**Uncrewed surface drone boat: one-page brief**

**Who needs it and why**
- Coast guards, harbour operators and survey firms want to patrol and carry equipment offshore without putting a crew at risk.
- Each boat is ordered by one customer, who brings his own payload. We expect 12 a year.
- It is a premium product. Time out of service hurts the customer more than the purchase price.

**What it must do**
- Carry 1,000 kg of inert payload in modules up to 550 × 650 mm in plan, loaded from above and held in a 2 g stop.
- Reach 35 knots fully loaded, and cover 200 nautical miles at that speed.
- Keep an 8-hour watch with the engines stopped, on 12 V electrics drawing 450 W.
- Lie steadily beam-on to the sea, with its main camera at least 2.5 m above the water.
- Take commands by 4G, line-of-sight radio and satellite.
- Stop its engines if the control computer fails, or when anyone aboard or ashore orders it.
- Come home after a breakdown in its drive.
- Let one person stand aboard and steer during trials. A 100 kg person must be able to walk on deck.

**What it must fit**
- Berth: no more than 9.5 m long and 4.2 m wide, engines included.
- Yard crane: 4 tonnes, lifting the boat without fuel or payload.
- Towing from the bow: 12 kN.
- Fuel: petrol, the only fuel at the customers' quays.

**Safety and environment**
- Salt water, outdoors all year.
- Damage to the bow or to one side must not flood the rest of the boat.
- Fuel tank proved at 0.2 bar.
- Electrical equipment near petrol is ignition-protected to ISO 8846. Batteries are ventilated to IEC 62485-2.

**Design reasoning**

**What the brief amounts to**

Full load is about 5,000 kg: 3,200 kg of boat (estimated), 800 kg of fuel and 1,000 kg of payload. The loads that size the structure are:
- the payload in a 2 g stop: 1,000 × 2 × 9.81 = 19.6 kN
- a lift in which two diagonal eyes take everything: 3,200 × 9.81 / 2 = 15.7 kN each
- slamming, which I take as 30 kPa until trials show better.

**Decisions**

1. **Three hulls make a steady boat.** The centre hull is 1.81 m wide at the water. Its roll stiffness per metre goes with 1.81³/12 = 0.49. Two side hulls 0.265 m wide, 1.71 m off centre, add 2 × 0.265 × 1.71² = 1.55. A single hull as stiff would be 2.9 m wide at the water, with 60% more bottom to slam at 35 knots. A catamaran fits the berth too, but splits payload and tank between narrow hulls. The trimaran is 3.70 m wide.

2. **Two petrol outboards.** An inboard would take the bay that the tank needs and put a hot engine beside the petrol. One large outboard leaves nothing to come home on. I choose two of 184 kW.
   - The 483 mm pitch at 3,000 rpm gives 24.2 m/s, so 35 knots (18 m/s) allows 25% slip.
   - At 55% propeller efficiency, each thrusts 184 × 0.55 / 18 = 5.6 kN.

3. **Trim and steering under thrust.** Thrust acts 1.034 m below the tilt axis: 5.8 kN m, plus about 0.7 kN m of engine weight. The ram's two 48 mm pistons and 115 mm lever give 5.8 kN m at 140 bar and 7.9 at the relief valve. With the leg upright, trimming out at full thrust therefore works above 140 bar. Tucked in at −4 degrees, the lever is only 91 mm and the relief valve's pressure gives 6.2 kN m, so the throttle must be eased there.
   - The 7 kN steering actuator on a 180 mm tiller gives 7 × 0.18 × cos 30° = 1.09 kN m at full lock. That holds the whole thrust acting 0.19 m off the steering axis.
   - Two forks carry the actuator's rod and are pinned together, so its push can't rack them. They are also the hard stops, at 33.7 degrees.

4. **Petrol aft, batteries and payload forward.** The tank lies between bulkheads at 4.5 and 6.9 m from the nose. The forward one continues to the deck as two solid wing bulkheads, which shut petrol vapour away from the batteries. Four 60 kg batteries sit low beside the payload and partly balance the engines.
   - At 0.3 kg/kWh the engines burn 368 × 0.3 / 0.75 = 147 litres an hour. The tank's 1,050 litres last 7.1 hours.
   - Five baffles have tongues welded through the tank's top. Over a 388 mm cell, 0.2 bar gives 0.02 × 388² / 12 / 6 = 42 MPa in the 6 mm sheet. Without the stays it would be about 181 MPa, too much for welded 5052.
   - Rubber-topped bearers carry the tank. Crossed slots in tabs and stringers let it settle on them, and the bolts then clamp it against sliding.

5. **Payload under the foredeck.** The hatch leaves about 640 × 750 mm clear in plan. Six pad eyes are bolted through the aluminium tray and the sole. Four lashings at 45 degrees take 19.6 / 4 / cos 45° = 6.9 kN each; the eyes are rated at 20 kN.

6. **Damage stays local.** A collision bulkhead and a bow bulkhead close off the bow. Each side hull is filled with 24.7 kg of foam at 35 kg/m³, or 0.7 m³, up to the tunnel's roof.

7. **Moulded shells, flat framing.** Twelve boats a year justify female moulds but not press tools. Shells are glass and vinyl ester infused over foam, drawn as solid walls of the same weight: 14 mm for the centre hull, 10 for the side hulls, 8 for the deck and 6 for the mast. Moulding asks for draft and open shapes, so the side hulls, splash well and cockpit are separate pieces.
   - Flat bulkheads, frames and stringers are laser-cut 10 mm phenolic laminate, which needs no tooling. Tank soles and racks are 12 mm.
   - The deck comes down blind onto the framing, so I leave 4 mm for adhesive over the frames and 6 mm at the girders' bonded ends.

8. **Lifting and towing.** Each lifting eye hangs on a wing frame or wing bulkhead by a chain plate with six M12 bolts. Bearing on the laminate is 15,700 / (6 × 12 × 10) = 22 MPa. The bow cleat has four M10 into a bonded steel plate.

9. **A closed mast instead of a pole.** The trunk keeps the leads dry and carries a 25 mm shelf for cameras and antennas. The satellite dish sits in a well in the foredeck, which keeps its weight low.

10. **Power and stopping.** Each engine has a start battery of its own, and two more feed the electronics. The house pair holds 2 × 200 × 12 = 4.8 kWh; the watch uses 3.6. The port steering actuator draws on the house pair and the starboard one on its engine's start battery, each through its own contactor; on one feed, a single fault would stop both. Four batteries on boost charge need 54 cm² of vent each way, and each cowl gives about 60. Buttons, lanyard, radio stop and computer heartbeat all act on one relay board, which grounds the ignitions and cuts the drives. The links stay alive.

**Making**
- Moulded and drilled: hulls, deck, splash well, cockpit, mast trunk and cap, collision bulkhead. The sheer clamps are moulded only.
- Laser-cut: laminate framing, seals, 316 plates.
- Laser-cut, folded and welded: 5052 tank and cases. The tray is folded only.
- Turned or milled: 6061 tank necks and steering forks, 316 shafts and spacers.
- Bought: outboards, actuators, satellite terminal, cameras, antennas, pumps, blowers, batteries, electronics, latches and hinges.

**Cables and hoses**
- Inside the hull, circuits over 20 A run as fused pairs of single cores, except for the steering actuators' own two-core leads and the starboard one's feed, which takes the last free way through the bulkhead: 60 A at the peak, in a lead good for 80. Split transits pass plugs and lugs, then close gas-tight.
- Leads to the engines hang in slack for tilt and steering. The dish has service loops.
- One blower draws from the petrol room and one blows in, above and below the sole.

**Assembly and service**
1. Bond transom core, bulkheads, stringers and sheer clamps into the centre hull.
2. Fit pumps, payload tray, batteries and the welded tank, then close the tank soles.
3. Bond on splash well, side hulls, frames and racks; fit the electronics.
4. Dress the deck on trestles, where every nut is in reach. Bond it down and pour the foam.
5. Fit cockpit, engines and mast. Plug in the cables, shut the cases and hang the wing hatches.

Batteries leave through the payload hatch, electronics are serviced through the wing hatches, and ports reach the aft pumps and stern fittings.

**Check against the brief**

One change that this table calls for is not yet in the model: it still has no watertight inner skins at the flanks, with the forward battery boxes unmoved. Which of the parts that both drives share need a standby is still to be settled too.

| Target | Verdict |
|---|---|
| 9.5 × 4.2 m | Met: 8.63 × 3.70 m over rail and cowls, and about 9.24 m long with the engines tilted up |
| 4 t crane | 3.2 t estimated; to be weighed |
| 1,000 kg, module size, 2 g | Size met: 640 × 750 mm opening. Eyes at 6.9 of 20 kN; the sole and its bonds to be tested |
| 35 knots | To be tested |
| 200 nautical miles | About 250 calculated; to be tested |
| 8 h at 450 W | 75% of the house batteries; to be tested |
| Steady beam-on | To be tested |
| Camera height | About 2.9 m from estimated flotation; to be tested |
| Three links | All three are fitted; taking commands over each is to be tested |
| Stop functions | To be tested |
| Home on one engine | To be tested; pickups, filters, start batteries and steering actuators are separate, and so are the actuators' feeds and contactors, since a fault in a shared one could cost both drives. Tank, battery switch panel, relay board, engine gateway, and the computer with its house supply are shared, and a fault in one of these can still cost both drives. That is unsolved: which of them need a standby has to be settled before release |
| Standing helm | Met: a well 930 mm below deck |
| 100 kg on deck | Bow girder at 11 MPa, the longer hatch carlings at 981 × 1,528 / 4 / 24,000 = 16 MPa; deck panels to be tested |
| 12 kN tow | Cleat rated 24 kN; the deck round it to be tested |
| Damage | Met at the bow and the side hulls; missed on the centre hull's flank 1.95 to 3.2 m from the nose, where a hole floods the payload and battery bay. A watertight inner skin must back each flank there, to above the flooded waterline. Its distance from the shell has to be worked out; the forward battery boxes leave it 825 − 750 = 75 mm, and must move if that is too little |
| 0.2 bar tank | To be tested; top at 42 MPa, the unstayed 8 mm ends at 0.02 × 574² / 12 / 10.7 = 51 MPa |
| Ignition protection | Cases to be leak-tested; the fuel level sensor and the backs of helm, control head, crew key switch and stop switches lie in the petrol room too. A spark there could light the vapour, so all of them are specified with an ISO 8846 rating, still to be proved by their makers' certificates |
| Battery ventilation | Vent area met: about 60 cm² against 54; the air flow is to be tested |
| Salt water | Laminate, 316 and marine aluminium; to be proved in service |
| Premium cost | Not costed |

**Weak spots**
- The engines must steer together. Turned 30 degrees toward each other, the cowls' after ends swing 677 × sin 30° = 338 mm inward from 375, and they touch. No stop in the model prevents this, so it stays open: a limit on the angle between them, which also holds when one actuator fails off centre, must be worked out before release.
- The splash well's floor is only about 50 mm above the estimated fuelled waterline at the transom. The flotation is still to be worked out from weighed masses, and the floor must be raised if the water reaches it.
- Trunk, cockpit and side-hull moulds have sharp inside corners, which the laminator must fillet.
- End play between forks, spacers and swivel bracket is fitted by hand.

design.py (build123d, millimetres) builds the pieces and their assembly, and ends with product, the parts list, where each made piece names the folder of its shop programs. Its other words: bodies: what moves as one, the first standing still; joins: how the copies of a body hold; joints: a tree, each at 0 in the pose drawn; stops: copies that meet at the end of a range; loops: pins that close a linkage; couples: gears, screws, belts and cables; cables: drawn only; order: each copy with the way it comes from, and how far; show: about six seconds of the product at work; carries: the load of its use; yearly: how many are made in a year; spec: the ratings, loads, sizes and flows of such a product; drives: what moves each axis; tools: tool points with their payload; balances: it walks, flies, swims or balances. Part 1 of 6:

FILE: design.py
"""An 8.6 m uncrewed trimaran with two outboards. x to port, y aft from the nose, z up from the skegs."""

from functools import cache
from math import atan2, cos, degrees, hypot, pi, radians, sin, sqrt, tan

from build123d import *


HULL_WALL, SIDE_WALL, DECK_WALL, MAST_WALL = 14, 10, 8, 6
PANEL, SOLE = 10, 12  # bulkheads, stringers and frames; soles and racks that take M6 threads
BOND_GAP = 4  # the deck seats on the hulls; adhesive fills this gap between it and the frames
# The other bond lines, and the tape over every seam, are drawn without their thickness
# Every flange, fitting and bolt that passes a shell is bedded in marine sealant, which is left out
SEAL_THICK, SEAL_GAP, SEAL_WIDTH = 6, 4, 12  # closed-cell EPDM sponge, squeezed by a third
DRAFT = 3

# Centre hull
JOINT_Z = 1200
HULL_HALF = 940
BOW_RADIUS, BOW_Y = 10650, 4000
FLARE, STEM_RAKE = 7, 10
KEEL_Z, PAD_HALF, DEADRISE = 400, 120, 13
FOREFOOT_RADIUS, FOREFOOT_Y = 15850, 4500
STRAKES, STRAKE_WIDTH, STRAKE_Y = (330, 600), 50, 2600
STERN_Y, TRANSOM_RAKE = 7850, 13
TRANSOM_HEIGHT, CORE_PLY = 762, 25  # for a 30 inch outboard leg
FLANGE = 24
FOOT_X, CLAMP_DEPTH = 864, 80  # a side hull's foot reaches so far inboard; it is bonded on the hull's rim and a sheer clamp
RAIL_OUT, RAIL_HEIGHT = 36, 48

# Deck and wings
DECK_Z, DECK_HALF = 2280, 1180
NOSE_Z, NOSE_RAKE = 1400, 20
TUMBLEHOME, WING_LEAN = 19, 30
WING_Y, WING_RAKE = 4450, 47  # the wing's top edge; its front leans so far from upright
WING_BLEND = 150
STERN_LEAN = 30
RECESS_HALF, RECESS_Y = 850, 6985  # the engines tilt into this recess, at any lock
WELL_Z = 1075  # its floor drains through the transom, above the water at every load

# Tunnels and side hulls
BEAM_HALF, KNUCKLE_Z = 1850, 1120
ROOF_Z, ROOF_X, ARCH_RADIUS = 1313, 1016, 210
SIDE_INNER, SIDE_DRAFT = 1570, 2
SIDE_NOSE_Y, SIDE_FULL_Y = 3200, 4300
SIDE_RADIUS, CHINE_RADIUS, TUNNEL_RADIUS = 3750, 3400, 7700
CHINE_Z, CHINE_FLARE = 890, 9
SIDE_KEEL_Z, SIDE_KEEL_X, SIDE_DEADRISE, SIDE_FOREFOOT = 590, 1660, 35, 3200
SEAM_REACH = 50  # the deck is bonded on a flange that reaches so far in from a side hull's wall
FOAM_X, FOAM_FALL = 1420, 5  # the foam fills each side hull to the tunnel's roof, and sheds water inboard

# Radome
RADOME_Y, RADOME_RADIUS, RADOME_FOOT, DISH_Z = 2450, 430, 440, 2190
RADOME_WELL_Z, RADOME_WELL_RADIUS = 1650, 440
MAT_THICK, MAT_MARGIN, MAT_YS = 3, 18, (130, RADOME_Y, BOW_Y - 20)  # non-slip panel

# Mast. A facet is a point of its foot, the way it faces (0 to port, -90 ahead) and its lean.
MAST_Y, FACET_HALF, FACET_WAY = 5560, 106, -41.6
SHELF_Z, SHELF_THICK = 3590, 25
CAP_Y, CAP_Z, CAP_SLOPE = 5800, 3967, 3
SHELF_OUTLINE = [(350, 5590), (490, 5760), (490, 6600), (330, 6780)]
MAST_FLANGE, CAP_FLANGE, RING_HALF = 40, 25, 22
MAST_WAY_Y = 6300  # the cables rise through deck, trunk and shelf here
TRUNK_FACETS = [(0, MAST_Y, -90, 12), (FACET_HALF, MAST_Y, FACET_WAY, 8), (550, 0, 0, 5.6), (330, 6800, 45, 5), (0, 6800, 90, 5)]
CAP_FACETS = [(0, CAP_Y, -90, 28), (FACET_HALF, CAP_Y, FACET_WAY, 19.5), (415, 0, 0, 4), (260, 6690, 45, 8), (0, 6690, 90, 8)]

# Mast fittings
CAMERA_AT, CAMERA_D, CAMERA_HEAD_D, CAMERA_TILT_Z = (-232, 5705), 200, 156, 250
DOME_AT, WEATHER_AT, COMPASS_AT, JUNCTION_AT = (210, 5680), (298, 5790), (0, 6130), (0, 6520)
TUBE_Y, TUBE_D, TUBE_LENGTH, WHIP_X, WHIP_Y = 5880, 62, 710, 519, 6050
TUBE_X, TUBE_FOOT = {1: 588, -1: 511}, {1: 57, -1: 138}
BRACKET_THICK = 8
LAMP_Z, LAMP_POST, LAMP_SHEET = 3832, 275, 6
SIDE_LIGHT_Y, SIDE_LIGHT_Z = 6250, 2575
STEM_D, STEM_BORE, STEM_HOLE = 16, 10, 16.5  # small fittings stand on a hollow M16 stem

# Crew position
COAMING_HALF, COAMING_Y, COAMING_Z = 750, (4480, 5500), 2318
COCKPIT_HALF = 430
# console, and the well in which the helmsman stands, waist deep
COCKPIT_LINE = [(4650, 2400), (4669, 2178), (4865, 1982), (4898, 1350), (5378, 1350), (5433, 2400)]
SCREEN_Y, SCREEN_RAKE, SCREEN_HALF, SCREEN_TOP_HALF, SCREEN_TOP_Z, SCREEN_SHEET = 4585, 25, 540, 114, 2742, 8
PANE_THICK = 5
CONTROL_AT, FAIRLEAD_X, FAIRLEAD_Y = (648, 4900), 712, 4620

# Deck fittings
EYE_X, EYE_HEIGHT, EYE_THICK, EYE_BASE, BACKING = 1095, 50, 15, 10, 10
PLATE_HALF, EYE_HALF, CHAIN_PLATE = 60, 55, (110, 245, 10)  # each eye hangs on a wing frame by a chain plate
EYE_HOLE = 20  # in the deck, which may land 5 mm off the eyes' plates; potted with epoxy round the bolts
CLEAT_Y, CLEAT_LENGTH, CLEAT_FOOT, CLEAT_LEGS = 290, 250, (84, 40, 12), 45
STERN_CLEAT_AT = (1100, 2030)
HATCH_THICK, HATCH_LAP, HATCH_OPENS = 15, 40, 105
PAYLOAD_HATCH, PAYLOAD_HATCH_Y = (740, 860), 3470
WING_HATCH, WING_HATCH_AT = (1020, 480), (870, 6210)  # over the electronics and the fuses
# Ports to the aft bilge pumps, to the fittings in each stern quarter and to the forepeak; a manhole to the bow
PORT_D, PORT_RIM, PUMP_PORT_Y, QUARTER_PORT_AT, FOREPEAK_PORT_Z = 200, 34, 7180, (1150, 1750), 1220
MANHOLE_D, MANHOLE_Z, PLUG_X, PLUG_HOLE = 450, 1300, 60, 25
VENT_AT, FILLER_AT, BREATHER_Z = (565, 6790), (700, 5600), 1950
DUCT_D, DUCT_Z, DUCT_ENDS = 76, 700, (590, 4700)  # one duct draws so low in the tank bay, the other blows so far forward
BRANCH_Z = 1210  # each duct has a branch that sweeps the hose joints over the sole
BATTERY_VENT_AT, BATTERY_DUCT = (240, 4300), (100, 1000)  # behind the radome; the inlet's duct, and how low it ends
STERN_STOP_AT = (1400, 1600)  # a stop button beside each engine

# Framing: the forward face of each bulkhead, the outboard face of each stringer
COLLISION_Y, BOW_BULKHEAD_Y, PAYLOAD_Y = 780, 1950, 2950
BOND_FLANGE = 50
FRAME_YS = (4500, 5700, 6900)
STRINGER_XS, BED, BEARER_X, LIMBER_D = (440, 700), 12, 115, 36
SOLE_Z, PAYLOAD_SOLE_Z, BOW_WEB_Z = 1160, 760, 950
SOLE_HALF = 850  # water and vapour fall past the sole's edges into the tank bay
FRAME_GAP, FRAME_HEAD_Z = 640, 2080
GIRDER_DEPTH, CARLING_X, GIRDER_GAP = 120, 372, 6  # girders come down with the deck, so far clear of the frames at their ends
CONDUIT_X, CONDUIT_Z, CONDUIT_D, CONDUIT_YS = 790, 1260, 50, (2900, 5380)  # outboard of the batteries
CONDUIT = (CONDUIT_D, 2, CONDUIT_YS[1] - CONDUIT_YS[0])
RING_NOTCH = (210, 310)  # in a wing frame, for the mast's backing ring

# Fuel, payload and electrics
TANK_HALF, TANK_YS, TANK_ZS, TANK_SHEET, TANK_END = 410, (4540, 6870), (500, 1080), 6, 8
TANK_CELLS, STAY_XS, STAY_WIDTH, STAY_PROUD = 6, (-260, -90, 90, 260), 80, 5  # tongues of the baffles stay the tank's top
TANK_BEND = 1.5 * TANK_SHEET
TAB_YS, TAB_Z = (300, 890), 1124  # along each tank bay
TANK_PAD, TANK_SHIM, TANK_SLOT = 5, 4, 21  # rubber under the tank; the shim behind each tab; the slots that cross at each bolt
FILL_AT, BREATHER_AT, SENDER_AT, PICKUP_AT = (0, 5590), (-80, 5520), (0, 6300), (55, 6790)
TRAY_HALF, TRAY_YS, TRAY_SHEET, PAYLOAD_END_Y = 540, (3030, 4210), 5, 4250
LASHING_X, LASHING_YS, LASHING_BASE, LASHING_SPAN = 385, (-470, 0, 470), 6, 84  # beside the inner stringers
RACK_XS, RACK_Z, RACK_WEB_YS = (660, 1080), 1700, (6000, 6450)
BATTERY, BATTERY_X, BATTERY_YS = (126, 560, 320), 680, (3290, 3925)  # forward and low, against the engines' weight
# A battery is lifted out of its box, slid inboard over the tray, and hoisted through the payload hatch
STRAP_YS, STRAP_WIDTH, STRAP_THICK = (-150, 150), 38, 2
CASE, CASE_Y, CASE_SHEET, CASE_RIM, CASE_MOUNT = (640, 320, 165), 6120, 3, 24, 30
SWITCH_Z, FUSES_Y = 1080, 6590
FILTER_X, STEERING_BOX_AT = 650, (800, 1900)  # in the open engine recess; on the aft wing frames
DETECTOR_AT, SOLE_DETECTOR_AT, BAY_DETECTOR_Y = (520, 6500), (240, 6200), 4420
BLOWER_BOX_Y, HIGH_WATER_Z = 6740, 560  # the level switch lies between the aft pumps, in reach through their port
BOARD, BOARD_AT, BOARD_HOLES = (180, 80, 1.6), (215, 10), ((-85, -55, 0, 55, 85), (35, -35))
BOARD_TERMINALS = {
    "crew key": (-70, -33), "supply": (-42, -33), "heartbeat": (-28, -33), "stop loop": (-14, -33), "port ignition": (17, -33),
    "starboard ignition": (41, -33), "drives": (70, -33)
}
PUMP_X, PUMP_OUT = 75, 62
PUMP_OUTLET_Y, STERN_OUTLET_AT, COCKPIT_DRAIN_Y, RADOME_OUTLET_Y = 4100, (1100, 1450), 5300, 3700
TRANSIT_Z, BULKHEAD_TRANSIT_AT = 1460, (104, 1270)
# With its split inserts out, a transit passes plugs and lugs: three round mouths, or one long window in a case
TRANSIT_BORE, TRANSIT_HOLE, TRANSIT_MOUTHS, WAY_D, WAY_PITCH = 44, 50, (-64, 0, 64), 17, 22

# Engines and steering, from the tilt axis
ENGINE_X, TILT_Y, TILT_Z = 375, 7814, 1292
TILT_RANGE, STEER_RANGE = (-4, 70), (-30, 30)
STEER_Y, CRANK_Y, PLATE_Z, PROP_Z, PROP_D, PROP_PITCH, GEAR_RATIO = 100, 260, -834, -1034, 385, 483, 1.85
RAM_FOOT, RAM_HEAD, RAM_X, RAM_BORE, RAM_PIN = (-43, -640), (58, -240), 42, 48, 28
RAM_BARS = (140, 190)  # the trim pump's working pressure, and its relief valve's
TILT_TUBE, SPACER, FORK_SPAN, FORK_THICK, FORK_ARM = 330, 12, 585, 30, 28
ROD_AT, TILLER, TILLER_Z = (-150, 55), 180, 84
ACTUATOR_TOP, ACTUATOR_STROKE, ACTUATOR_FORCES = 90, 200, (7000, 8300)

# Satellite pedestal, from the point where its axes meet: large and small pulley of each axis
DISH_D, DISH_DEPTH, DISH_AHEAD = 620, 100, 100
AZIMUTH_PULLEYS, UPPER_PULLEYS = (200, 25), (100, 20)
AZIMUTH_MOTOR, LEVEL_MOTOR, ELEVATION_MOTOR = (160, 0, -428), (0, 200, -170), (36, 95, -48)
ELEVATION_LOOP_Z, LEVEL_LOOP_Z, SUPPLY_LOOP_Z, SUPPLY_LOOP_X = -210, -280, -320, -200  # service loops of the controller's leads

CUT, KEEP = Mode.SUBTRACT, Mode.INTERSECT
SIDES = (1, -1)
PORT, AFT, UP = Vector(1, 0, 0), Vector(0, 1, 0), Vector(0, 0, 1)


def slope(angle):
    return tan(radians(angle))


def way(angle, lean=0):
    """The direction at that angle in plan from port toward aft, raised by lean."""
    a, b = radians(angle), radians(lean)
    return Vector(cos(a) * cos(b), sin(a) * cos(b), sin(b))


def both(half):
    """A symmetric outline from its port half."""
    return [*half, *((-u, v) for u, v in reversed(half) if u)]


def grid(us, vs):
    return [(u, v) for u in us for v in vs]


def pm(size):
    return (size, -size)


def ring(radius, count, start=0):
    return [(radius * way(start + 360 * k / count).X, radius * way(start + 360 * k / count).Y) for k in range(count)]


# Features. Each acts on the part that is being built.
def outline(plane, corners):
    """A sketch through corners (u, v), or (u, v, radius) for a rounded one."""
    with BuildSketch(plane) as sketch:
        Polygon(*(c[:2] for c in corners), align=None)
        for u, v, radius in (c for c in corners if len(c) > 2):
            fillet(sketch.vertices().sort_by_distance((u, v, 0))[0], radius)
    return sketch.sketch


def pad_x(corners, x0, x1, mode=Mode.ADD):
    extrude(outline(Plane.YZ.offset(x0), corners), x1 - x0, dir=PORT, mode=mode)


def pad_y(corners, y0, y1, mode=Mode.ADD):
    extrude(outline(Plane.XZ.offset(-y0), corners), y1 - y0, dir=AFT, mode=mode)


def pad_z(corners, z0, z1, mode=Mode.ADD):
    extrude(outline(Plane.XY.offset(z0), corners), z1 - z0, dir=UP, mode=mode)


def box(us, vs, radius=0):
    """The corners of a rectangle."""
    (u0, u1), (v0, v1) = sorted(us), sorted(vs)
    return [(u, v, radius) if radius else (u, v) for u, v in ((u0, v0), (u1, v0), (u1, v1), (u0, v1))]


def block(xs, ys, zs, radius=0, mode=Mode.ADD):
    pad_z(box(xs, ys, radius), min(zs), max(zs), mode)


def rod(start, end, d, mode=Mode.ADD):
    run = Vector(end) - Vector(start)
    with BuildSketch(Plane(start, z_dir=run)) as sketch:
        Circle(d / 2)
    extrude(sketch.sketch, run.length, mode=mode)


def turned(profile, at=(0, 0, 0), axis=UP, mode=Mode.ADD):
    """A revolve of the profile (radius, height) about the axis through at."""
    frame = Plane(at, z_dir=axis)
    revolve(outline(Plane(at, x_dir=frame.x_dir, z_dir=-frame.y_dir), profile), Axis(at, axis), mode=mode)


def drill(holes):
    """Holes (at, along, diameter, depth)."""
    add([
        Solid.make_cylinder(d / 2, depth + 2, Plane(Vector(at) - Vector(along) * 2, z_dir=along)) for at, along, d, depth, *_ in holes
    ], mode=CUT)


def pierce(spots, d, z0, z1):
    """Upright holes at spots (x, y)."""
    add([Solid.make_cylinder(d / 2, z1 - z0, Plane((x, y, z0))) for x, y in spots], mode=CUT)


def slots(spots, long, wide, thick, turn=0, plane=Plane.XY):
    """Round-ended slots through a sheet that lies on plane."""
    with BuildSketch(plane, mode=Mode.PRIVATE) as sketch:
        with Locations(*spots):
            SlotOverall(long, wide, rotation=turn)
    extrude(sketch.sketch, thick, dir=plane.z_dir, mode=CUT)


def trim(point, outward, inset=0):
    """Cuts away what lies beyond the plane through point, moved inward by inset."""
    split(bisect_by=Plane(Vector(point) - outward * inset, z_dir=outward), keep=Keep.BOTTOM)


def symmetric():
    """Keeps the port half and mirrors it."""
    trim((0, 0, 0), -PORT)
    mirror(about=Plane.YZ)


def tapered(xs, ys, z0, z1, radius, grow=0, draft=DRAFT, mode=Mode.ADD):
    """A rounded rectangle at z0, grown by grow, that narrows toward z1 by its draft."""
    corners = box((min(xs) - grow, max(xs) + grow), (min(ys) - grow, max(ys) + grow), radius + grow)
    extrude(
        outline(
            Plane.XY.offset(z0) if z1 > z0 else Plane.XY.offset(z0).reverse(), corners if z1 > z0 else [(u, -v, r) for u, v, r in corners]
        ),
        abs(z1 - z0), dir=UP * (1 if z1 > z0 else -1), taper=draft, mode=mode
    )


def faired(corners, y, centre_x, angle, end, mode=Mode.ADD):
    """The section at y, run aft to end and swung forward about the upright through centre_x."""
    with BuildPart() as run:
        profile = outline(Plane.XZ.offset(-y), corners)
        extrude(profile, end - y, dir=AFT)
        revolve(profile, Axis((centre_x, y, 0), UP if centre_x > corners[0][0] else -UP), angle)
    add(run.part, mode=mode)


def lofted(rows, wall=0, fullness=2.8, mode=Mode.ADD):
    """A smooth upright body through rows (z, front, back, half width), thinner by wall."""
    sections = []
    for z, front, back, half in rows:
        bulge = lambda v: abs(v) ** (2 / fullness) * (1 if v > 0 else -1)
        points = [((half - wall) * bulge(u), (front + back) / 2 + ((back - front) / 2 - wall) * bulge(v), z) for u, v in ring(1, 12, 15)]
        sections.append(Face(Wire([Edge.make_spline(points, periodic=True, parameters=list(range(13)))])))
    loft(sections, mode=mode)


def plate(plane, corners, thick, mode=Mode.ADD):
    extrude(outline(plane, corners), thick, dir=plane.z_dir, mode=mode)


def bent(plane, thick, radius, angle):
    """The plane of the leg that follows a bend. The bend starts on plane's x axis; a positive angle folds up."""
    pivot = Pos(0, 0, thick + radius if angle > 0 else -radius)
    return Plane(plane.location * pivot * Rot(angle, 0, 0) * pivot.inverse())


def fold(plane, us, thick, radius, angle):
    """A bend of sheet between us along plane's x axis. It gives the plane of the next leg."""
    edge = Plane(plane.origin, x_dir=plane.x_dir, z_dir=-plane.y_dir)
    pivot = plane.from_local_coords((0, 0, thick + radius if angle > 0 else -radius))
    revolve(outline(edge, box(us, (0, thick))), Axis(pivot, plane.x_dir * (1 if angle > 0 else -1)), abs(angle))
    return bent(plane, thick, radius, angle)


def edges_of(half_x, half_y):
    """For each edge of a rectangle, front first: the plane that looks out over it, and half its length."""
    return [
        (Plane(Rot(0, 0, turn) * Pos(0, out, 0)), half) for turn, out,
        half in ((180, half_y, half_x), (0, half_y, half_x), (-90, half_x, half_y), (90, half_x, half_y))
    ]


def facing(origin, normal, x_dir=PORT):
    return Plane(origin, x_dir=x_dir, z_dir=normal)


def level(x, y, z):
    return facing((x, y, z), UP)


CLEARANCE = {3: 3.4, 4: 4.5, 5: 5.5, 6: 6.6, 8: 9, 10: 11, 12: 13, STEM_D: STEM_HOLE}
PITCH = {3: 0.5, 4: 0.7, 5: 0.8, 6: 1, 8: 1.25, 10: 1.5, 12: 1.75, 16: 2, 20: 1.5, 24: 2, 30: 1.5, 42: 2}
STANDOFF = 10
FLIP = Rot(180, 0, 0)


class Screws:
    """Like screws. Their heads bear on each of planes at spots, and they point against its normal."""

    def __init__(self, standard, d, length, planes, spots=((0, 0),)):
        self.standard, self.d, self.length, self.spots = standard, d, length, list(spots)
        self.places = [plane.location * Pos(u, v, 0) for plane in planes for u, v in spots]
        self.name = f"{standard} M{d}x{length}"

    def __len__(self):
        return len(self.places)

    def beyond(self, depth):
        """The places of nuts or washers so far under the heads."""
        return [place * Pos(0, 0, -depth) * FLIP for place in self.places]

    def holes(self, start, depth, d=None):
        return [(Plane(place).origin, Plane(place).z_dir, d or CLEARANCE[self.d], depth) for place in self.beyond(start)]

    def plan(self):
        return [(place.position.X, place.position.Y) for place in self.places]

    def solids(self):
        return [place * make_screw(self.standard, self.d, self.length) for place in self.places]


def hole(plane, d, depth):
    return (plane.origin, -plane.z_dir, d, depth)


def threads(d, spots, z0, z1, male=False):
    """Upright threads of a bought piece."""
    return [{"male": male, "d": d, "pitch": PITCH[d], "from": [x, y, z0], "to": [x, y, z1]} for x, y in spots]


# ---------------------------------------------------------------- Standard parts, all stainless A4
HEADS = {  # across and high
    "ISO4762": {3: (5.5, 3), 4: (7, 4), 10: (16, 10)},
    "ISO7380": {4: (7.6, 2.2), 5: (9.5, 2.75), 6: (10.5, 3.3), 8: (14, 4.4), 10: (17.5, 5.5)},
    "ISO4017": {10: (16, 6.4), 12: (18, 7.5)},
}
WASHERS = {6: (6.4, 12, 1.6), 8: (8.4, 16, 1.6), 10: (10.5, 20, 2), 12: (13, 24, 2.5)}


def hexagon(flats, z0, z1, mode=Mode.ADD):
    pad_z(ring(flats / sqrt(3), 6), z0, z1, mode)


@cache
def make_screw(standard, d, length):
    across, high = HEADS[standard][d]
    tip = 0.6
    with BuildPart() as screw:
        turned([(0, -length), (d / 2 - tip, -length), (d / 2, tip - length), (d / 2, 0), (0, 0)])
        if standard == "ISO4017":
            hexagon(across, 0, high)
        else:
            crown = [(across / 2, high)] if standard == "ISO4762" else [(across / 2, 0.3 * high), (0.3 * across, high)]
            turned([(0, 0), (across / 2, 0), *crown, (0, high)])
            hexagon((0.8 if standard == "ISO4762" else 0.6) * d, 0.45 * high, high, CUT)
    return screw.part


@cache
def make_nut(d):
    """ISO 7040 lock nuts, the ISO 4035 thin nut of the M16 stems, and the back nuts of skin fittings and latches."""
    flats, high, collar = {
        6: (10, 5.2, 1.8), 8: (13, 6.8, 2.4), 10: (16, 8.4, 3), 12: (18, 10.8, 3.6), 16: (24, 8, 0), 24: (36, 10, 0), 30: (36, 6, 0),
        42: (52, 10, 0)
    }[d]
    with BuildPart() as nut:
        hexagon(flats, 0, high)
        if collar:
            turned([(0, high), (0.47 * flats, high), (0.4 * flats, high + collar), (0, high + collar)])
        pierce([(0, 0)], d, 0, high + collar)
    return nut.part


@cache
def make_washer(d):
    bore, outside, thick = WASHERS[d]
    with BuildPart() as washer:
        turned(box((bore / 2, outside / 2), (0, thick)))
    return washer.part


@cache
def make_nut_plate(d):
    """A bonding fastener: a nut on a disc that is glued behind the laminate."""
    with BuildPart() as nut:
        turned([(d / 2, 0), (19, 0), (19, 1.5), (0.85 * d, 1.5), (0.85 * d, d + 1), (d / 2, d + 1)])
    return nut.part


@cache
def make_flange_nut():
    """DIN 6926 M5, with a nylon insert."""
    with BuildPart() as nut:
        hexagon(8, 0, 5)
        turned([(0, 0), (5.9, 0), (5.9, 1), (3.8, 1.9), (3.8, 5), (3.3, 7.1), (0, 7.1)])
        pierce([(0, 0)], 5, 0, 7.1)
    return nut.part


@cache
def make_standoff():
    with BuildPart() as standoff:
        turned(box((1.5, 2.1), (0, STANDOFF)))
    return standoff.part


# ---------------------------------------------------------------- Hulls and deck
SHELL_TOP, SHELL_FOOT = 1500, 900  # the bodies of the mouldings run on to here, past their rims
TRANSOM = way(90, -TRANSOM_RAKE)
STERN = Vector(0, STERN_Y, JOINT_Z)
TRANSOM_Z = round(KEEL_Z + (ENGINE_X - PAD_HALF) * slope(DEADRISE)) + TRANSOM_HEIGHT
TRANSOM_THICK, CORE_TOP_Z = HULL_WALL + 2 * CORE_PLY, JOINT_Z - 22
SILL = facing((0, STERN_Y - (JOINT_Z - TRANSOM_Z) * slope(TRANSOM_RAKE), TRANSOM_Z), -TRANSOM)  # the transom's top edge, looking inboard
UPSTAND = both([(RECESS_HALF - 1.5, -30), (RECESS_HALF - 3.5, 0)])  # the transom stands above the joint, across the recess
SLANT = degrees(atan2(ROOF_X - HULL_HALF, ROOF_Z - JOINT_Z))  # the tunnel's inboard face, from upright
FOREDECK_RISE = degrees(atan2(DECK_Z - NOSE_Z, BOW_Y - (NOSE_Z - JOINT_Z) * slope(NOSE_RAKE)))
FOREDECK = facing((0, BOW_Y, DECK_Z), way(-90, 90 - FOREDECK_RISE))
NOSE_HALF = HULL_HALF - BOW_RADIUS + sqrt(BOW_RADIUS**2 - BOW_Y**2)
RAIL_MITRE = way(34)


def down_transom(z):
    """How far up the inside of the transom the height z lies from its top edge."""
    return (z - TRANSOM_Z - HULL_WALL * sin(radians(TRANSOM_RAKE))) / cos(radians(TRANSOM_RAKE))


def bow_plan(lean, z0, z1, inset, end, mode=Mode.ADD):
    """The centre hull's port side between two heights, leaning in by lean."""
    edge = [(HULL_HALF - inset / cos(radians(lean)) - (z - JOINT_Z) * slope(lean), z) for z in (z0, z1)]
    faired([(-50, z0), *edge, (-50, z1)], BOW_Y, HULL_HALF - BOW_RADIUS, 26, end, mode)


def keel_line(x, z, y, radius, nose):
    """All that lies above a keel which is level at z behind y and rises ahead of it."""
    rise = radius - sqrt(radius**2 - (y - nose) ** 2)
    with BuildSketch(Plane.YZ.offset(x)) as sketch:
        with BuildLine():
            TangentArc((y, z), (nose, z + rise), tangent=(-1, 0))
            Polyline((nose, z + rise), (nose, 2 * SHELL_TOP), (STERN_Y + 300, 2 * SHELL_TOP), (STERN_Y + 300, z), (y, z))
        make_face()
    return sketch.sketch


def bottom_z(x, inset=HULL_WALL):
    return KEEL_Z + inset + max(abs(x) - PAD_HALF + inset * slope(DEADRISE / 2), 0) * slope(DEADRISE)


@cache
def hull_form(inset):
    """The centre hull to its outer face, or to a face so far inside."""
    knuckle = PAD_HALF - inset * slope(DEADRISE / 2)
    rise = Pos(knuckle, 0, KEEL_Z + inset) * Rot(0, -DEADRISE, 0)
    with BuildPart() as form:
        bow_plan(-FLARE, 300, SHELL_TOP, inset, STERN_Y + 200)
        extrude(
            rise * keel_line(-200, 0, FOREFOOT_Y, (FOREFOOT_RADIUS - inset) / cos(radians(DEADRISE)), -200), 1600, dir=way(0, DEADRISE),
            mode=KEEP
        )
        extrude(keel_line(0, KEEL_Z + inset, FOREFOOT_Y, FOREFOOT_RADIUS - inset, -200), 1100, dir=PORT, mode=KEEP)
        trim((0, 0, JOINT_Z), way(-90, -STEM_RAKE), inset)
        trim(STERN, TRANSOM, inset)
        symmetric()
    return form.part


@cache
def joint_band(z0, z1, out, lean, end):
    """The plan of the hull joint, wider by out."""
    with BuildPart() as band:
        bow_plan(lean, z0, z1, -out, STERN_Y + 200)
        trim((0, 0, JOINT_Z), way(-90, lean), -out)
        trim(*end) if end else trim(STERN, TRANSOM)
        symmetric()
    return band.part


@cache
def hull_blank():
    """The centre hull with its flange and spray strakes, solid."""
    with BuildPart() as blank:
        add(hull_form(0))
        add(joint_band(JOINT_Z - HULL_WALL, SHELL_TOP, FLANGE, -FLARE - DRAFT, None))
        for x in STRAKES:
            with BuildPart() as strake:
                extrude(keel_line(x - 10, bottom_z(x, 0), FOREFOOT_Y, FOREFOOT_RADIUS, STRAKE_Y - 100), STRAKE_WIDTH + 100, dir=PORT)
                trim((x + STRAKE_WIDTH, 0, bottom_z(x, 0)), way(0, -DRAFT))
                trim((0, STRAKE_Y, bottom_z(x, 0)), way(-90, -45))
                trim((0, 0, bottom_z(x, 0) + 200), UP)
                trim(STERN, TRANSOM)
            add([strake.part, strake.part.mirror(Plane.YZ)])
    return blank.part


@cache
def hull_room(bed=BED):
    """The inside of the centre hull. The bottom laminate has a level bed under each stringer"""
    with BuildPart() as beds:
        for x in STRINGER_XS:
            for depth, mode in ((HULL_WALL / 2, Mode.ADD), (0, CUT)):
                extrude(keel_line(x + 5, bottom_z(x) - depth, FOREFOOT_Y, FOREFOOT_RADIUS - HULL_WALL, 0), bed + 5, dir=-PORT, mode=mode)
        trim(STERN, TRANSOM, TRANSOM_THICK + 5)
    with BuildPart() as room:
        add(hull_form(HULL_WALL))
        add([*beds.part.solids(), *beds.part.mirror(Plane.YZ).solids()], mode=CUT)
    return room.part


@cache
def hull_moulding():
    with BuildPart() as hull:
        add(hull_blank())
        add(hull_room(), mode=CUT)
        trim((0, 0, JOINT_Z), UP)
        plate(SILL, UPSTAND, HULL_WALL)
    return hull.part


def make_centre_hull():
    with BuildPart() as hull:
        add(hull_moulding())
        drill(HULL_HOLES)
    return hull.part


def wing_facets(inset):
    """Trims to the wings' sides, front and back."""
    for side in SIDES:
        trim((side * DECK_HALF, 0, DECK_Z), way(90 - 90 * side, WING_LEAN), inset)
    trim((0, WING_Y, DECK_Z), way(-90, WING_RAKE), inset)
    trim(STERN, way(90, STERN_LEAN), inset)


@cache
def wing_form(inset):
    with BuildPart() as wing:
        block(pm(2200), (2800, STERN_Y + 400), (SHELL_FOOT, DECK_Z - inset))
        wing_facets(inset)
    return wing.part


@cache
def tunnel(grow):
    """The air of the port tunnel, larger by grow. It flares toward its mouth."""
    wall = [(SIDE_INNER + grow + (ROOF_Z - ARCH_RADIUS - z) * slope(SIDE_DRAFT), z) for z in (300, ROOF_Z + grow)]
    with BuildPart() as air:
        faired(
            [(300, 300), wall[0], (*wall[1], ARCH_RADIUS + grow), (300, ROOF_Z + grow)], SIDE_FULL_Y, SIDE_INNER + TUNNEL_RADIUS, 12,
            STERN_Y + 500
        )
        trim((ROOF_X, 0, ROOF_Z), way(180, SLANT), -grow)
    return air.part


@cache
def side_bound(inset):
    """All that lies inboard of the port side hull's outer face, between its stem and its transom."""
    edge = [(BEAM_HALF - inset + (z - KNUCKLE_Z) * slope(SIDE_DRAFT), z) for z in (300, DECK_Z + 100)]
    with BuildPart() as bound:
        faired([(0, 300), *edge, (0, DECK_Z + 100)], SIDE_FULL_Y, BEAM_HALF - SIDE_RADIUS, 42, STERN_Y + 500)
        trim((0, SIDE_NOSE_Y, KNUCKLE_Z), way(-90, -SIDE_DRAFT), inset)
        trim(STERN, TRANSOM, inset)
    return bound.part


@cache
def side_form(inset):
    """The port side hull with its tunnel roof and the foot that lies on the centre hull's rim and sheer clamp."""
    chine = [(
        BEAM_HALF - inset + (CHINE_Z - KNUCKLE_Z) * slope(SIDE_DRAFT) + (z - CHINE_Z) * slope(CHINE_FLARE), z
    ) for z in (300, SHELL_TOP)]
    with BuildPart() as bottom:
        keel = keel_line(
            SIDE_KEEL_X - inset * slope(SIDE_DEADRISE / 2), SIDE_KEEL_Z + inset, SIDE_FULL_Y, SIDE_FOREFOOT - inset, SIDE_NOSE_Y - 100
        )
        extrude(keel, 1000, dir=-PORT)
        extrude(keel, 500, dir=way(0, SIDE_DEADRISE))
    with BuildPart() as form:
        faired([(500, 300), *chine, (500, SHELL_TOP)], SIDE_FULL_Y, BEAM_HALF - CHINE_RADIUS, 36, STERN_Y + 500)
        add(side_bound(inset), mode=KEEP)
        add(bottom.part, mode=KEEP)
        add(tunnel(inset), mode=CUT)
        block((0, ROOF_X + 200), (0, STERN_Y + 500), (0, JOINT_Z + inset), mode=CUT)
        trim((FOOT_X, 0, JOINT_Z), way(180, -DRAFT), -inset)
    return form.part


@cache
def beyond_deck():
    """What lies outside the inner face of the port wing."""
    with BuildPart() as beyond:
        block((0, BEAM_HALF + 100), (SIDE_NOSE_Y - 100, STERN_Y + 100), (SHELL_FOOT + 100, DECK_Z))
        add(deck_form(DECK_WALL), mode=CUT)
    return beyond.part


@cache
def side_moulding():
    """Its edge follows the inside of the deck all round, through the blend at the tunnel's mouth too."""
    with BuildPart() as side:
        add(side_form(0))
        add(side_form(SIDE_WALL), mode=CUT)
        add(beyond_deck(), mode=CUT)
    return side.part


def handed(part, side):
    with BuildPart() as piece:
        add(part)
        if side < 0:
            mirror(about=Plane.YZ, mode=Mode.REPLACE)
    return piece.part


def make_side_hull(side):
    with BuildPart() as hull:
        add(handed(side_moulding(), side))
        drill(SIDE_HOLES[side])
    return hull.part


@cache
def wing_room(inset):
    """The room between the port side hull and the deck, smaller by inset."""
    with BuildPart() as room:
        add(side_form(SIDE_WALL + inset))
        add(deck_form(DECK_WALL + inset), mode=KEEP)
    return room.part


@cache
def seam_flange():
    with BuildPart() as flange:
        add(wing_room(0))
        trim((ROOF_X + SEAM_REACH / 2, 0, 0), -PORT)
        trim((0, 0, SHELL_FOOT + 50), -UP)
        for beyond in (deck_form(DECK_WALL + SEAM_REACH), side_form(SIDE_WALL + SEAM_REACH), wing_room(BOND_GAP)):
            add(beyond, mode=CUT)
    return flange.part


def make_seam_flange(side):
    """The flange that the deck is bonded on, and that centres it: along the knuckle, over the tunnel's mouth and across the stern.
    It is laid up inside the side hull's rim, against a shutter taken from the deck's mould"""
    return handed(seam_flange(), side)


@cache
def side_foam():
    with BuildPart() as foam:
        add(side_form(SIDE_WALL))
        trim((FOAM_X, 0, ROOF_Z + SIDE_WALL), way(180, 90 - FOAM_FALL))
        trim((FOAM_X - 40, 0, 0), -PORT)
        add(beyond_deck(), mode=CUT)
        add(seam_flange(), mode=CUT)
        for y in FRAME_YS:
            block((0, BEAM_HALF), (y, y + PANEL), (SHELL_FOOT, DECK_Z), mode=CUT)
    return foam.part


def make_side_foam(side):
    """Closed-cell foam, poured round the frames once the deck is on. It leaves the side hull no room for water"""
    return handed(side_foam(), side)


def inside_flank(z, inset=0):
    return HULL_HALF - (HULL_WALL + inset) / cos(radians(FLARE)) - (JOINT_Z - z) * slope(FLARE)


CLAMP_SECTION = [
    (FOOT_X, JOINT_Z), (inside_flank(JOINT_Z), JOINT_Z), *((inside_flank(JOINT_Z - CLAMP_DEPTH, t), JOINT_Z - CLAMP_DEPTH) for t in (0, PANEL)),
    (inside_flank(JOINT_Z - PANEL, PANEL), JOINT_Z - PANEL), (FOOT_X, JOINT_Z - PANEL)
]
CLAMP_PULL = way(0, 45)


def clamp_place(side):
    """A sheer clamp is moulded with its corner up."""
    return facing((side * HULL_HALF, BOW_Y, JOINT_Z), way(90 - 90 * side, 45), AFT).location


def in_mould(part, side):
    with BuildPart() as piece:
        add(clamp_place(side).inverse() * handed(part, side))
    return piece.part


def clamp_blank(side):
    low = JOINT_Z - 4 * CLAMP_DEPTH
    with BuildPart() as blank:
        faired(
            [(FRAME_GAP, JOINT_Z), (inside_flank(JOINT_Z), JOINT_Z), (inside_flank(low), low), (FRAME_GAP, low)], BOW_Y,
            HULL_HALF - BOW_RADIUS, 7, STERN_Y + 200
        )
        trim((HULL_HALF, 0, JOINT_Z - 2.5 * CLAMP_DEPTH), -CLAMP_PULL)
        trim((0, SIDE_NOSE_Y - 50, JOINT_Z), way(-90, 20))
        trim(STERN, way(90, 20))
    return in_mould(blank.part, side)


def make_sheer_clamp(side):
    """An angle that is bonded inside the centre hull's rim, under a side hull's foot. It narrows beside the splash well"""
    narrow = RECESS_HALF + DECK_WALL + FLANGE + 2
    with BuildPart() as clamp:
        faired(CLAMP_SECTION, BOW_Y, HULL_HALF - BOW_RADIUS, 6, STERN_Y)
        trim((0, SIDE_NOSE_Y, JOINT_Z), way(-90, -TRANSOM_RAKE))
        trim(STERN, TRANSOM, TRANSOM_THICK + BOND_GAP)
        pad_z([(FOOT_X - 10, RECESS_Y - 50), (narrow, RECESS_Y + 10), (narrow, STERN_Y), (FOOT_X - 10, STERN_Y)], SOLE_Z, SHELL_TOP, CUT)
    return in_mould(clamp.part, side)


def make_rail(side):
    """Rubber fender with a rebate for the two flanges, from the nose to the stern."""
    top = JOINT_Z + DECK_WALL
    under, foot = JOINT_Z - HULL_WALL, top - RAIL_HEIGHT
    flank = lambda z: HULL_HALF - (JOINT_Z - z) * slope(FLARE)
    lip, out = HULL_HALF + FLANGE + 0.5, HULL_HALF + RAIL_OUT
    with BuildPart() as rail:
        faired(
            [(flank(foot), foot), (out, foot, 14), (out, top, 8), (lip, top), (lip, under), (flank(under), under)], BOW_Y,
            HULL_HALF - BOW_RADIUS, 24, STERN_Y - 20
        )
        trim((0, -RAIL_OUT, 0), -AFT)
        trim((NOSE_HALF, 0, 0), RAIL_MITRE * -1)
        # Its lip is pared where it runs in under the wing
        pad_y([(0, JOINT_Z), (HULL_HALF + 0.5, JOINT_Z), (ROOF_X + 0.5, ROOF_Z)], SIDE_NOSE_Y + 30, SIDE_NOSE_Y + 200, CUT)
    return handed(rail.part, side)


def make_nose_rail():
    top = JOINT_Z + DECK_WALL
    under, foot = JOINT_Z - HULL_WALL, top - RAIL_HEIGHT
    stem = lambda z: (JOINT_Z - z) * slope(STEM_RAKE)
    with BuildPart() as rail:
        pad_x([
            (stem(foot), foot), (-RAIL_OUT, foot, 14), (-RAIL_OUT, top, 8), (-FLANGE - 0.5, top), (-FLANGE - 0.5, under),
            (stem(under), under)
        ], 0, 300)
        trim((NOSE_HALF, 0, 0), RAIL_MITRE)
        mirror(about=Plane.YZ)
    return rail.part


def recess(grow, z0, z1, mode):
    """The engine recess, larger by grow, with its draft."""
    with BuildPart() as pocket:
        tapered(pm(RECESS_HALF), (RECESS_Y, STERN_Y + 600), z1, z0, 100, grow + (z1 - JOINT_Z) * slope(DRAFT))
    add(pocket.part, mode=mode)


@cache
def deck_form(inset):
    """Bow, wings and top deck, with the blend between wing and topside, the engine recess and the radome's well."""
    with BuildPart() as form:
        bow_plan(TUMBLEHOME, SHELL_FOOT, DECK_Z - inset, inset, WING_Y + 600)
        trim((0, 0, JOINT_Z), way(-90, NOSE_RAKE), inset)
        symmetric()
        add(wing_form(inset))
        creases = [
            e
            for e in form.edges() if 500 < abs(e.center().X) < HULL_HALF + 100 and SHELL_FOOT + 50 < e.center().Z < DECK_Z - 50
            and abs((e.center() - Vector(0, WING_Y, DECK_Z)).dot(way(-90, WING_RAKE)) + inset) < 0.1
        ]
        fillet(creases, WING_BLEND + inset)
        trim(FOREDECK.origin, FOREDECK.z_dir, inset)
        recess(inset, SHELL_FOOT - 10, DECK_Z + 10, CUT)
        floor, radius = RADOME_WELL_Z - inset, RADOME_WELL_RADIUS + inset
        turned([
            (0, floor), (radius, floor, 40 + inset), (radius + (DECK_Z - floor) * slope(1.5), DECK_Z), (0, DECK_Z)
        ], (0, RADOME_Y, 0), mode=CUT)
    return form.part


@cache
def deck_blank():
    with BuildPart() as blank:
        add(deck_form(0))
        add(joint_band(SHELL_FOOT, JOINT_Z + DECK_WALL, FLANGE, DRAFT, ((0, SIDE_NOSE_Y + 200, 0), AFT)))
    return blank.part


@cache
def deck_moulding():
    with BuildPart() as wings:
        add(side_bound(0))
        block((0, ROOF_X), (-100, SIDE_NOSE_Y + 90), (JOINT_Z, DECK_Z + 100))
        add(tunnel(0), mode=CUT)
        block((-1000, ROOF_X + 200), (0, STERN_Y + 500), (0, JOINT_Z), mode=CUT)
        symmetric()
    with BuildPart() as deck:
        add(deck_blank())
        add(deck_form(DECK_WALL), mode=CUT)
        add(wings.part, mode=KEEP)
        deck_openings()
    return deck.part


def deck_openings():
    """Cockpit, mast way, vents, hatches, ports and the way to the control head's nut"""
    under, over = DECK_Z - 20, DECK_Z + 10
    tapered(pm(COCKPIT_HALF), (COCKPIT_LINE[0][0], COCKPIT_LINE[-1][0]), under, over, 20, grow=15, mode=CUT)
    tapered(pm(200), (MAST_WAY_Y - 120, MAST_WAY_Y + 120), under, over, 50, mode=CUT)
    for plane, d in [*((p, 112) for p in (*VENTS, *BATTERY_VENTS)), (FILLER, 52), (level(*CONTROL_AT, DECK_Z), 50)]:
        turned([(0, -20), (d / 2 + 1, -20), (d / 2 - 0.5, 10), (0, 10)], plane.origin, mode=CUT)
    for plane, (wide, long) in HATCHES:
        corners = [plane.from_local_coords(c) for c in box(pm(wide / 2 - HATCH_LAP), pm(long / 2 - HATCH_LAP))]
        tapered([c.X for c in corners][::2], [c.Y for c in corners][::2], min(c.Z for c in corners) - 20, over, 60, mode=CUT)
    for plane in QUARTER_PORTS:  # an ellipse in plan, which is round on the sloping stern
        sections = []
        for up, grow in ((-PORT_D / 2 - 10, 4), (PORT_D / 2 + 10, 0.5)):
            with BuildSketch(Plane(plane.offset(-DECK_WALL / 2).origin + UP * up), mode=Mode.PRIVATE) as oval:
                Ellipse(PORT_D / 2 + grow, PORT_D / 2 * sin(radians(STERN_LEAN)) + DECK_WALL / 2 + grow)
            sections.append(oval.sketch)
        loft(sections, ruled=True, mode=CUT)


def make_deck():
    with BuildPart() as deck:
        add(deck_moulding())
        drill(DECK_HOLES)
    return deck.part


def along_foredeck(y):
    return (y - BOW_Y) / cos(radians(FOREDECK_RISE))


def foredeck_edge(y):
    """The non-slip panel's edge at y, in the foredeck's plane."""
    radius = BOW_RADIUS - (DECK_Z - JOINT_Z - (BOW_Y - y) * slope(FOREDECK_RISE)) * slope(TUMBLEHOME)
    return (HULL_HALF - BOW_RADIUS + sqrt(radius**2 - (BOW_Y - y) ** 2) - MAT_MARGIN, along_foredeck(y))


def make_non_slip(y0, y1):
    """One length of the non-slip panel. It is butted abreast of the radome"""
    a, b, c = (foredeck_edge(y) for y in (y0, (y0 + y1) / 2, y1))
    with BuildPart() as mat:
        with BuildSketch():
            with BuildLine():
                ThreePointArc(a, b, c)
                Polyline(c, (0, c[1]), (0, a[1]), a)
            make_face()
            mirror(about=Plane.YZ)
            with Locations((0, along_foredeck(RADOME_Y))):
                Circle(RADOME_WELL_RADIUS + 24, mode=CUT)
        extrude(amount=MAT_THICK)
        block(pm(CLEAT_FOOT[0] / 2 + 3), [along_foredeck(CLEAT_Y) + v for v in pm(CLEAT_LEGS + CLEAT_FOOT[1] / 2 + 3)], pm(10), 10, CUT)
        block(pm(PAYLOAD_HATCH[0] / 2 + 6), (along_foredeck(PAYLOAD_HATCH_Y) - PAYLOAD_HATCH[1] / 2 - 6, 200), pm(10), 60, CUT)
    return mat.part


@cache
def well_blank():
    with BuildPart() as blank:
        recess(DECK_WALL, WELL_Z - DECK_WALL, SHELL_TOP, Mode.ADD)
        recess(DECK_WALL + FLANGE, JOINT_Z - DECK_WALL, SHELL_TOP, Mode.ADD)
        trim((0, 0, JOINT_Z), UP)
        trim(STERN, TRANSOM, HULL_WALL)
        plate(SILL, box(pm(HULL_HALF), (down_transom(KEEL_Z), down_transom(CORE_TOP_Z))), TRANSOM_THICK, CUT)
    return blank.part


@cache
def well_moulding():
    """The floor of the engine recess. It is bonded to the transom core, and its sides close the gap above the core"""
    with BuildPart() as well:
        add(well_blank())
        recess(0, WELL_Z, SHELL_TOP, CUT)
        turned([(0, -20), (PORT_D / 2 - 0.5, -20), (PORT_D / 2 + 1, 10), (0, 10)], PUMP_PORT.origin, mode=CUT)
    return well.part


def make_splash_well():
    with BuildPart() as well:
        add(well_moulding())
        drill(WELL_HOLES)
    return well.part


@cache
def cockpit_form(inset):
    """The coaming, with the console and the helmsman's well sunk in it."""
    with BuildPart() as tub:
        with BuildSketch(Plane.YZ):
            Polygon(*COCKPIT_LINE, align=None)
            if inset:
                offset(amount=inset, kind=Kind.INTERSECTION)
        extrude(amount=600, both=True)
        for side in SIDES:
            trim((side * COCKPIT_HALF, 0, COAMING_Z), way(90 - 90 * side, -DRAFT), -inset)
    with BuildPart() as form:
        foot = COCKPIT_LINE[3][1] - 100
        tapered(pm(COAMING_HALF), COAMING_Y, foot, COAMING_Z - inset, 60, grow=(DECK_Z - foot) * slope(DRAFT) - inset)
        add(tub.part, mode=CUT)
    return form.part


@cache
def cockpit_moulding():
    with BuildPart() as below_deck:
        block(pm(1000), (COAMING_Y[0] - 200, COAMING_Y[1] + 200), (0, DECK_Z))
        block(pm(COCKPIT_HALF + 20), (COCKPIT_LINE[0][0] - 20, COCKPIT_LINE[-1][0] + 20), (0, DECK_Z), mode=CUT)
    with BuildPart() as cockpit:
        add(cockpit_form(0))
        add(cockpit_form(DECK_WALL), mode=CUT)
        add(below_deck.part, mode=CUT)
    return cockpit.part

def make_cockpit():
    with BuildPart() as cockpit:
        add(cockpit_moulding())
        drill(COCKPIT_HOLES)
    return cockpit.part


# ---------------------------------------------------------------- Mast
def faceted(facets, foot, z0, z1, inset, upright=False, mode=Mode.ADD):
    """The solid inside the facets, whose feet lie at the height foot. upright: they keep only their draft."""
    with BuildPart() as solid:
        block((0, 900), (MAST_Y - 400, STERN_Y), (z0, z1))
        for x, y, angle, lean in facets:
            trim((x, y, foot), way(angle, DRAFT if upright else lean), inset)
        mirror(about=Plane.YZ)
    add(solid.part, mode=mode)


@cache
def trunk_blank():
    with BuildPart() as blank:
        faceted(TRUNK_FACETS, DECK_Z, DECK_Z, SHELF_Z - SHELF_THICK, 0)
        faceted(TRUNK_FACETS, DECK_Z, DECK_Z, DECK_Z + MAST_WALL, -MAST_FLANGE, upright=True)
    return blank.part


@cache
def trunk_moulding():
    top = SHELF_Z - SHELF_THICK
    with BuildPart() as trunk:
        add(trunk_blank())
        faceted(TRUNK_FACETS, DECK_Z, DECK_Z - 1, top - MAST_WALL, MAST_WALL, mode=CUT)
        tapered(pm(150), (MAST_WAY_Y - 90, MAST_WAY_Y + 90), top - 20, top + 5, 40, mode=CUT)
    return trunk.part


def make_mast_trunk():
    with BuildPart() as trunk:
        add(trunk_moulding())
        drill(TRUNK_HOLES)
    return trunk.part


@cache
def cap_form(inset):
    with BuildPart() as form:
        faceted(CAP_FACETS, SHELF_Z, SHELF_Z - inset, CAP_Z + 50, inset)
        trim((0, CAP_Y + 200, CAP_Z), way(90, 90 - CAP_SLOPE), inset)
    return form.part


@cache
def cap_blank():
    with BuildPart() as blank:
        add(cap_form(0))
        faceted(CAP_FACETS, SHELF_Z, SHELF_Z, SHELF_Z + MAST_WALL, -CAP_FLANGE, upright=True)
    return blank.part


@cache
def cap_moulding():
    with BuildPart() as cap:
        add(cap_blank())
        add(cap_form(MAST_WALL), mode=CUT)
    return cap.part


def make_mast_cap():
    with BuildPart() as cap:
        add(cap_moulding())
        drill(CAP_HOLES)
    return cap.part


def make_mast_shelf():
    with BuildPart() as shelf:
        pad_z([(u, v, 15) for u, v in both(SHELF_OUTLINE)], 0, SHELF_THICK)
        block(pm(120), (MAST_WAY_Y - 70, MAST_WAY_Y + 70), (0, SHELF_THICK), 30, CUT)
        for spots, d in (
            (SHELF_BOLTS.plan(), 9), (CAMERA_SCREWS.plan(), 6.6), ([CAMERA_AT, DOME_AT, WEATHER_AT], STEM_HOLE), (CAP_SCREWS.plan(), 6),
            (BRACKET_BOLTS.plan(), 9), (SHELF_UNIT_SCREWS.plan(), 5)
        ):
            pierce(spots, d, 0, SHELF_THICK)
    return shelf.part


# ---------------------------------------------------------------- Where the fittings sit, and their screws
def on_facet(facet, foot, along, z, side=1):
    """The plane on a mast facet at height z, so far along it from its point."""
    x, y, angle, lean = facet
    at = Vector(x, y, z) + way(angle + 90) * along - way(angle) * (z - foot) * slope(lean)
    normal, run = way(angle, lean), way(angle + 90)
    return facing((side * at.X, at.Y, at.Z), (side * normal.X, normal.Y, normal.Z), (run.X, side * run.Y, 0))


def round_foot(facets, out, stations):
    """Spots on a flange, out from the facets' feet: stations are (facet, distance along it)."""
    spots = [Vector(*facets[k][:2]) + way(facets[k][2] + 90) * along + way(facets[k][2]) * out for k, along in stations]
    return both([(round(s.X), round(s.Y)) for s in spots])


def foot_outline(facets, out, radius):
    """The rounded corners of the plan that lies so far out from the facets' feet."""
    lines = [(way(angle), way(angle).dot(Vector(x, y)) + out) for x, y, angle, lean in facets]
    corners = [((p * b.Y - q * a.Y) / a.cross(b).Z, (q * a.X - p * b.X) / a.cross(b).Z) for (a, p), (b, q) in zip(lines, lines[1:])]
    return [(u, v, radius) for u, v in both(corners)]


def station(y):
    """A bulkhead whose forward face lies at y."""
    return Plane.XZ.offset(-y - PANEL).location


def beside(x, y, side):
    """A stringer whose outboard face lies at x."""
    return facing((x - PANEL if side > 0 else -x, y, 0), PORT, AFT).location


def on_slant(side, y):
    """The middle of a tunnel's inboard face, looking out and down."""
    return facing((side * (HULL_HALF + ROOF_X) / 2, y, (JOINT_Z + ROOF_Z) / 2), way(90 - 90 * side, -SLANT), AFT)


def on_stern(side, x, z):
    return facing((side * x, STERN_Y - (z - JOINT_Z) * slope(STERN_LEAN), z), way(90, STERN_LEAN))


def on_bulkhead(x, y, z):
    """The after face of the bulkhead at y, with y up."""
    return facing((x, y + PANEL, z), AFT, -PORT)


def port_spots(d, count):
    return ring(d / 2 + PORT_RIM - 10, count)


def in_recess(x, z):
    """The front wall of the engine recess, with y up."""
    return facing((x, RECESS_Y - (z - JOINT_Z) * slope(DRAFT), z), way(90, DRAFT), -PORT)


TANK_BAYS = [y + PANEL for y in FRAME_YS[:2]]
LID_Z = TANK_ZS[1] + TANK_SHEET
ENGINES = [Pos(side * ENGINE_X, TILT_Y, TILT_Z) for side in SIDES]
DISH = Pos(0, RADOME_Y, DISH_Z)
CAMERA = Pos(*CAMERA_AT, SHELF_Z)

# Outboard bracket: the standard pattern, 327 and 251 apart in rows 203 apart
BRACKET_PATTERN = [*grid(pm(327 / 2), [-50]), *grid(pm(251 / 2), [-50 - 203])]
BRACKET_PLATE = 22
ENGINE_SPOTS = [(side * ENGINE_X + u, v) for u, v in BRACKET_PATTERN for side in SIDES]
ENGINE_BOLTS = Screws("ISO4017", 12, 110, [SILL.offset(TRANSOM_THICK + WASHERS[12][2])], ENGINE_SPOTS[:4])
ENGINE_GRIP = TRANSOM_THICK + BRACKET_PLATE + 2 * WASHERS[12][2]
# The lower row lies under the splash well: it goes in from outside, into tapped plates
FOOT_BOLTS = Screws("ISO4017", 12, 110, [facing(SILL.offset(-BRACKET_PLATE - WASHERS[12][2]).origin, TRANSOM, -PORT)], ENGINE_SPOTS[4:])
FOOT_PLATE = (100, 12)
WELL_DRAINS, SCUPPER_HOLE = grid(pm(650), [WELL_Z - TRANSOM_Z - 5]), 25
SCUPPERS = [facing(SILL.from_local_coords(spot), TRANSOM) for spot in WELL_DRAINS]
HULL_HOLES = [
    (SILL.from_local_coords(spot), SILL.z_dir, d, HULL_WALL + 10)
    for spots, d in ((ENGINE_SPOTS, CLEARANCE[12]), (WELL_DRAINS, SCUPPER_HOLE)) for spot in spots
]

# Skin fittings by their thread: hose, bore, flange and hole. Every outlet lies above the hull joint.
PUMP_THREAD, DRAIN_THREAD = 24, 42
SKINS = {PUMP_THREAD: (19, 15, 52, 25), DRAIN_THREAD: (38, 32, 60, 43)}
PUMP_HOLE, DRAIN_HOLE = SKINS[PUMP_THREAD][3], SKINS[DRAIN_THREAD][3]
PUMP_OUTLETS = [on_slant(-1, PUMP_OUTLET_Y), *(on_stern(side, *STERN_OUTLET_AT) for side in SIDES)]
DRAIN_OUTLETS = [*(on_slant(side, COCKPIT_DRAIN_Y) for side in SIDES), on_slant(1, RADOME_OUTLET_Y)]
SIDE_HOLES = {side: [
    hole(p, d, SIDE_WALL + 16) for planes, d in ((PUMP_OUTLETS[:1], PUMP_HOLE), (DRAIN_OUTLETS, DRAIN_HOLE)) for p in planes
    if p.origin.X * side > 0
] for side in SIDES}

PUMP_Z = KEEL_Z + HULL_WALL + 8
PUMPS = [
    facing((-PUMP_X, FRAME_YS[0], PUMP_Z), -AFT), *(facing((side * PUMP_X, FRAME_YS[2] + PANEL, PUMP_Z), AFT, -PORT) for side in SIDES)
]
PUMP_LEAD_Y = FRAME_YS[2] + PANEL + PUMP_OUT
EAR = 4  # the mounting ears of bought units
PUMP_SCREWS = Screws("ISO7380", 5, 14, [p.offset(EAR) for p in PUMPS], grid(pm(30), [165]))
PUMP_PORT = level(0, PUMP_PORT_Y, WELL_Z)
QUARTER_PORTS = [on_stern(side, *QUARTER_PORT_AT) for side in SIDES]
FOREPEAK_PORT, MANHOLE = on_bulkhead(0, COLLISION_Y, FOREPEAK_PORT_Z), on_bulkhead(0, BOW_BULKHEAD_Y, MANHOLE_Z)
PORTS = [PUMP_PORT, *QUARTER_PORTS, FOREPEAK_PORT]
PORT_SCREWS = Screws("ISO7380", 5, 20, [p.offset(EAR) for p in PORTS[:3]], port_spots(PORT_D, 6))
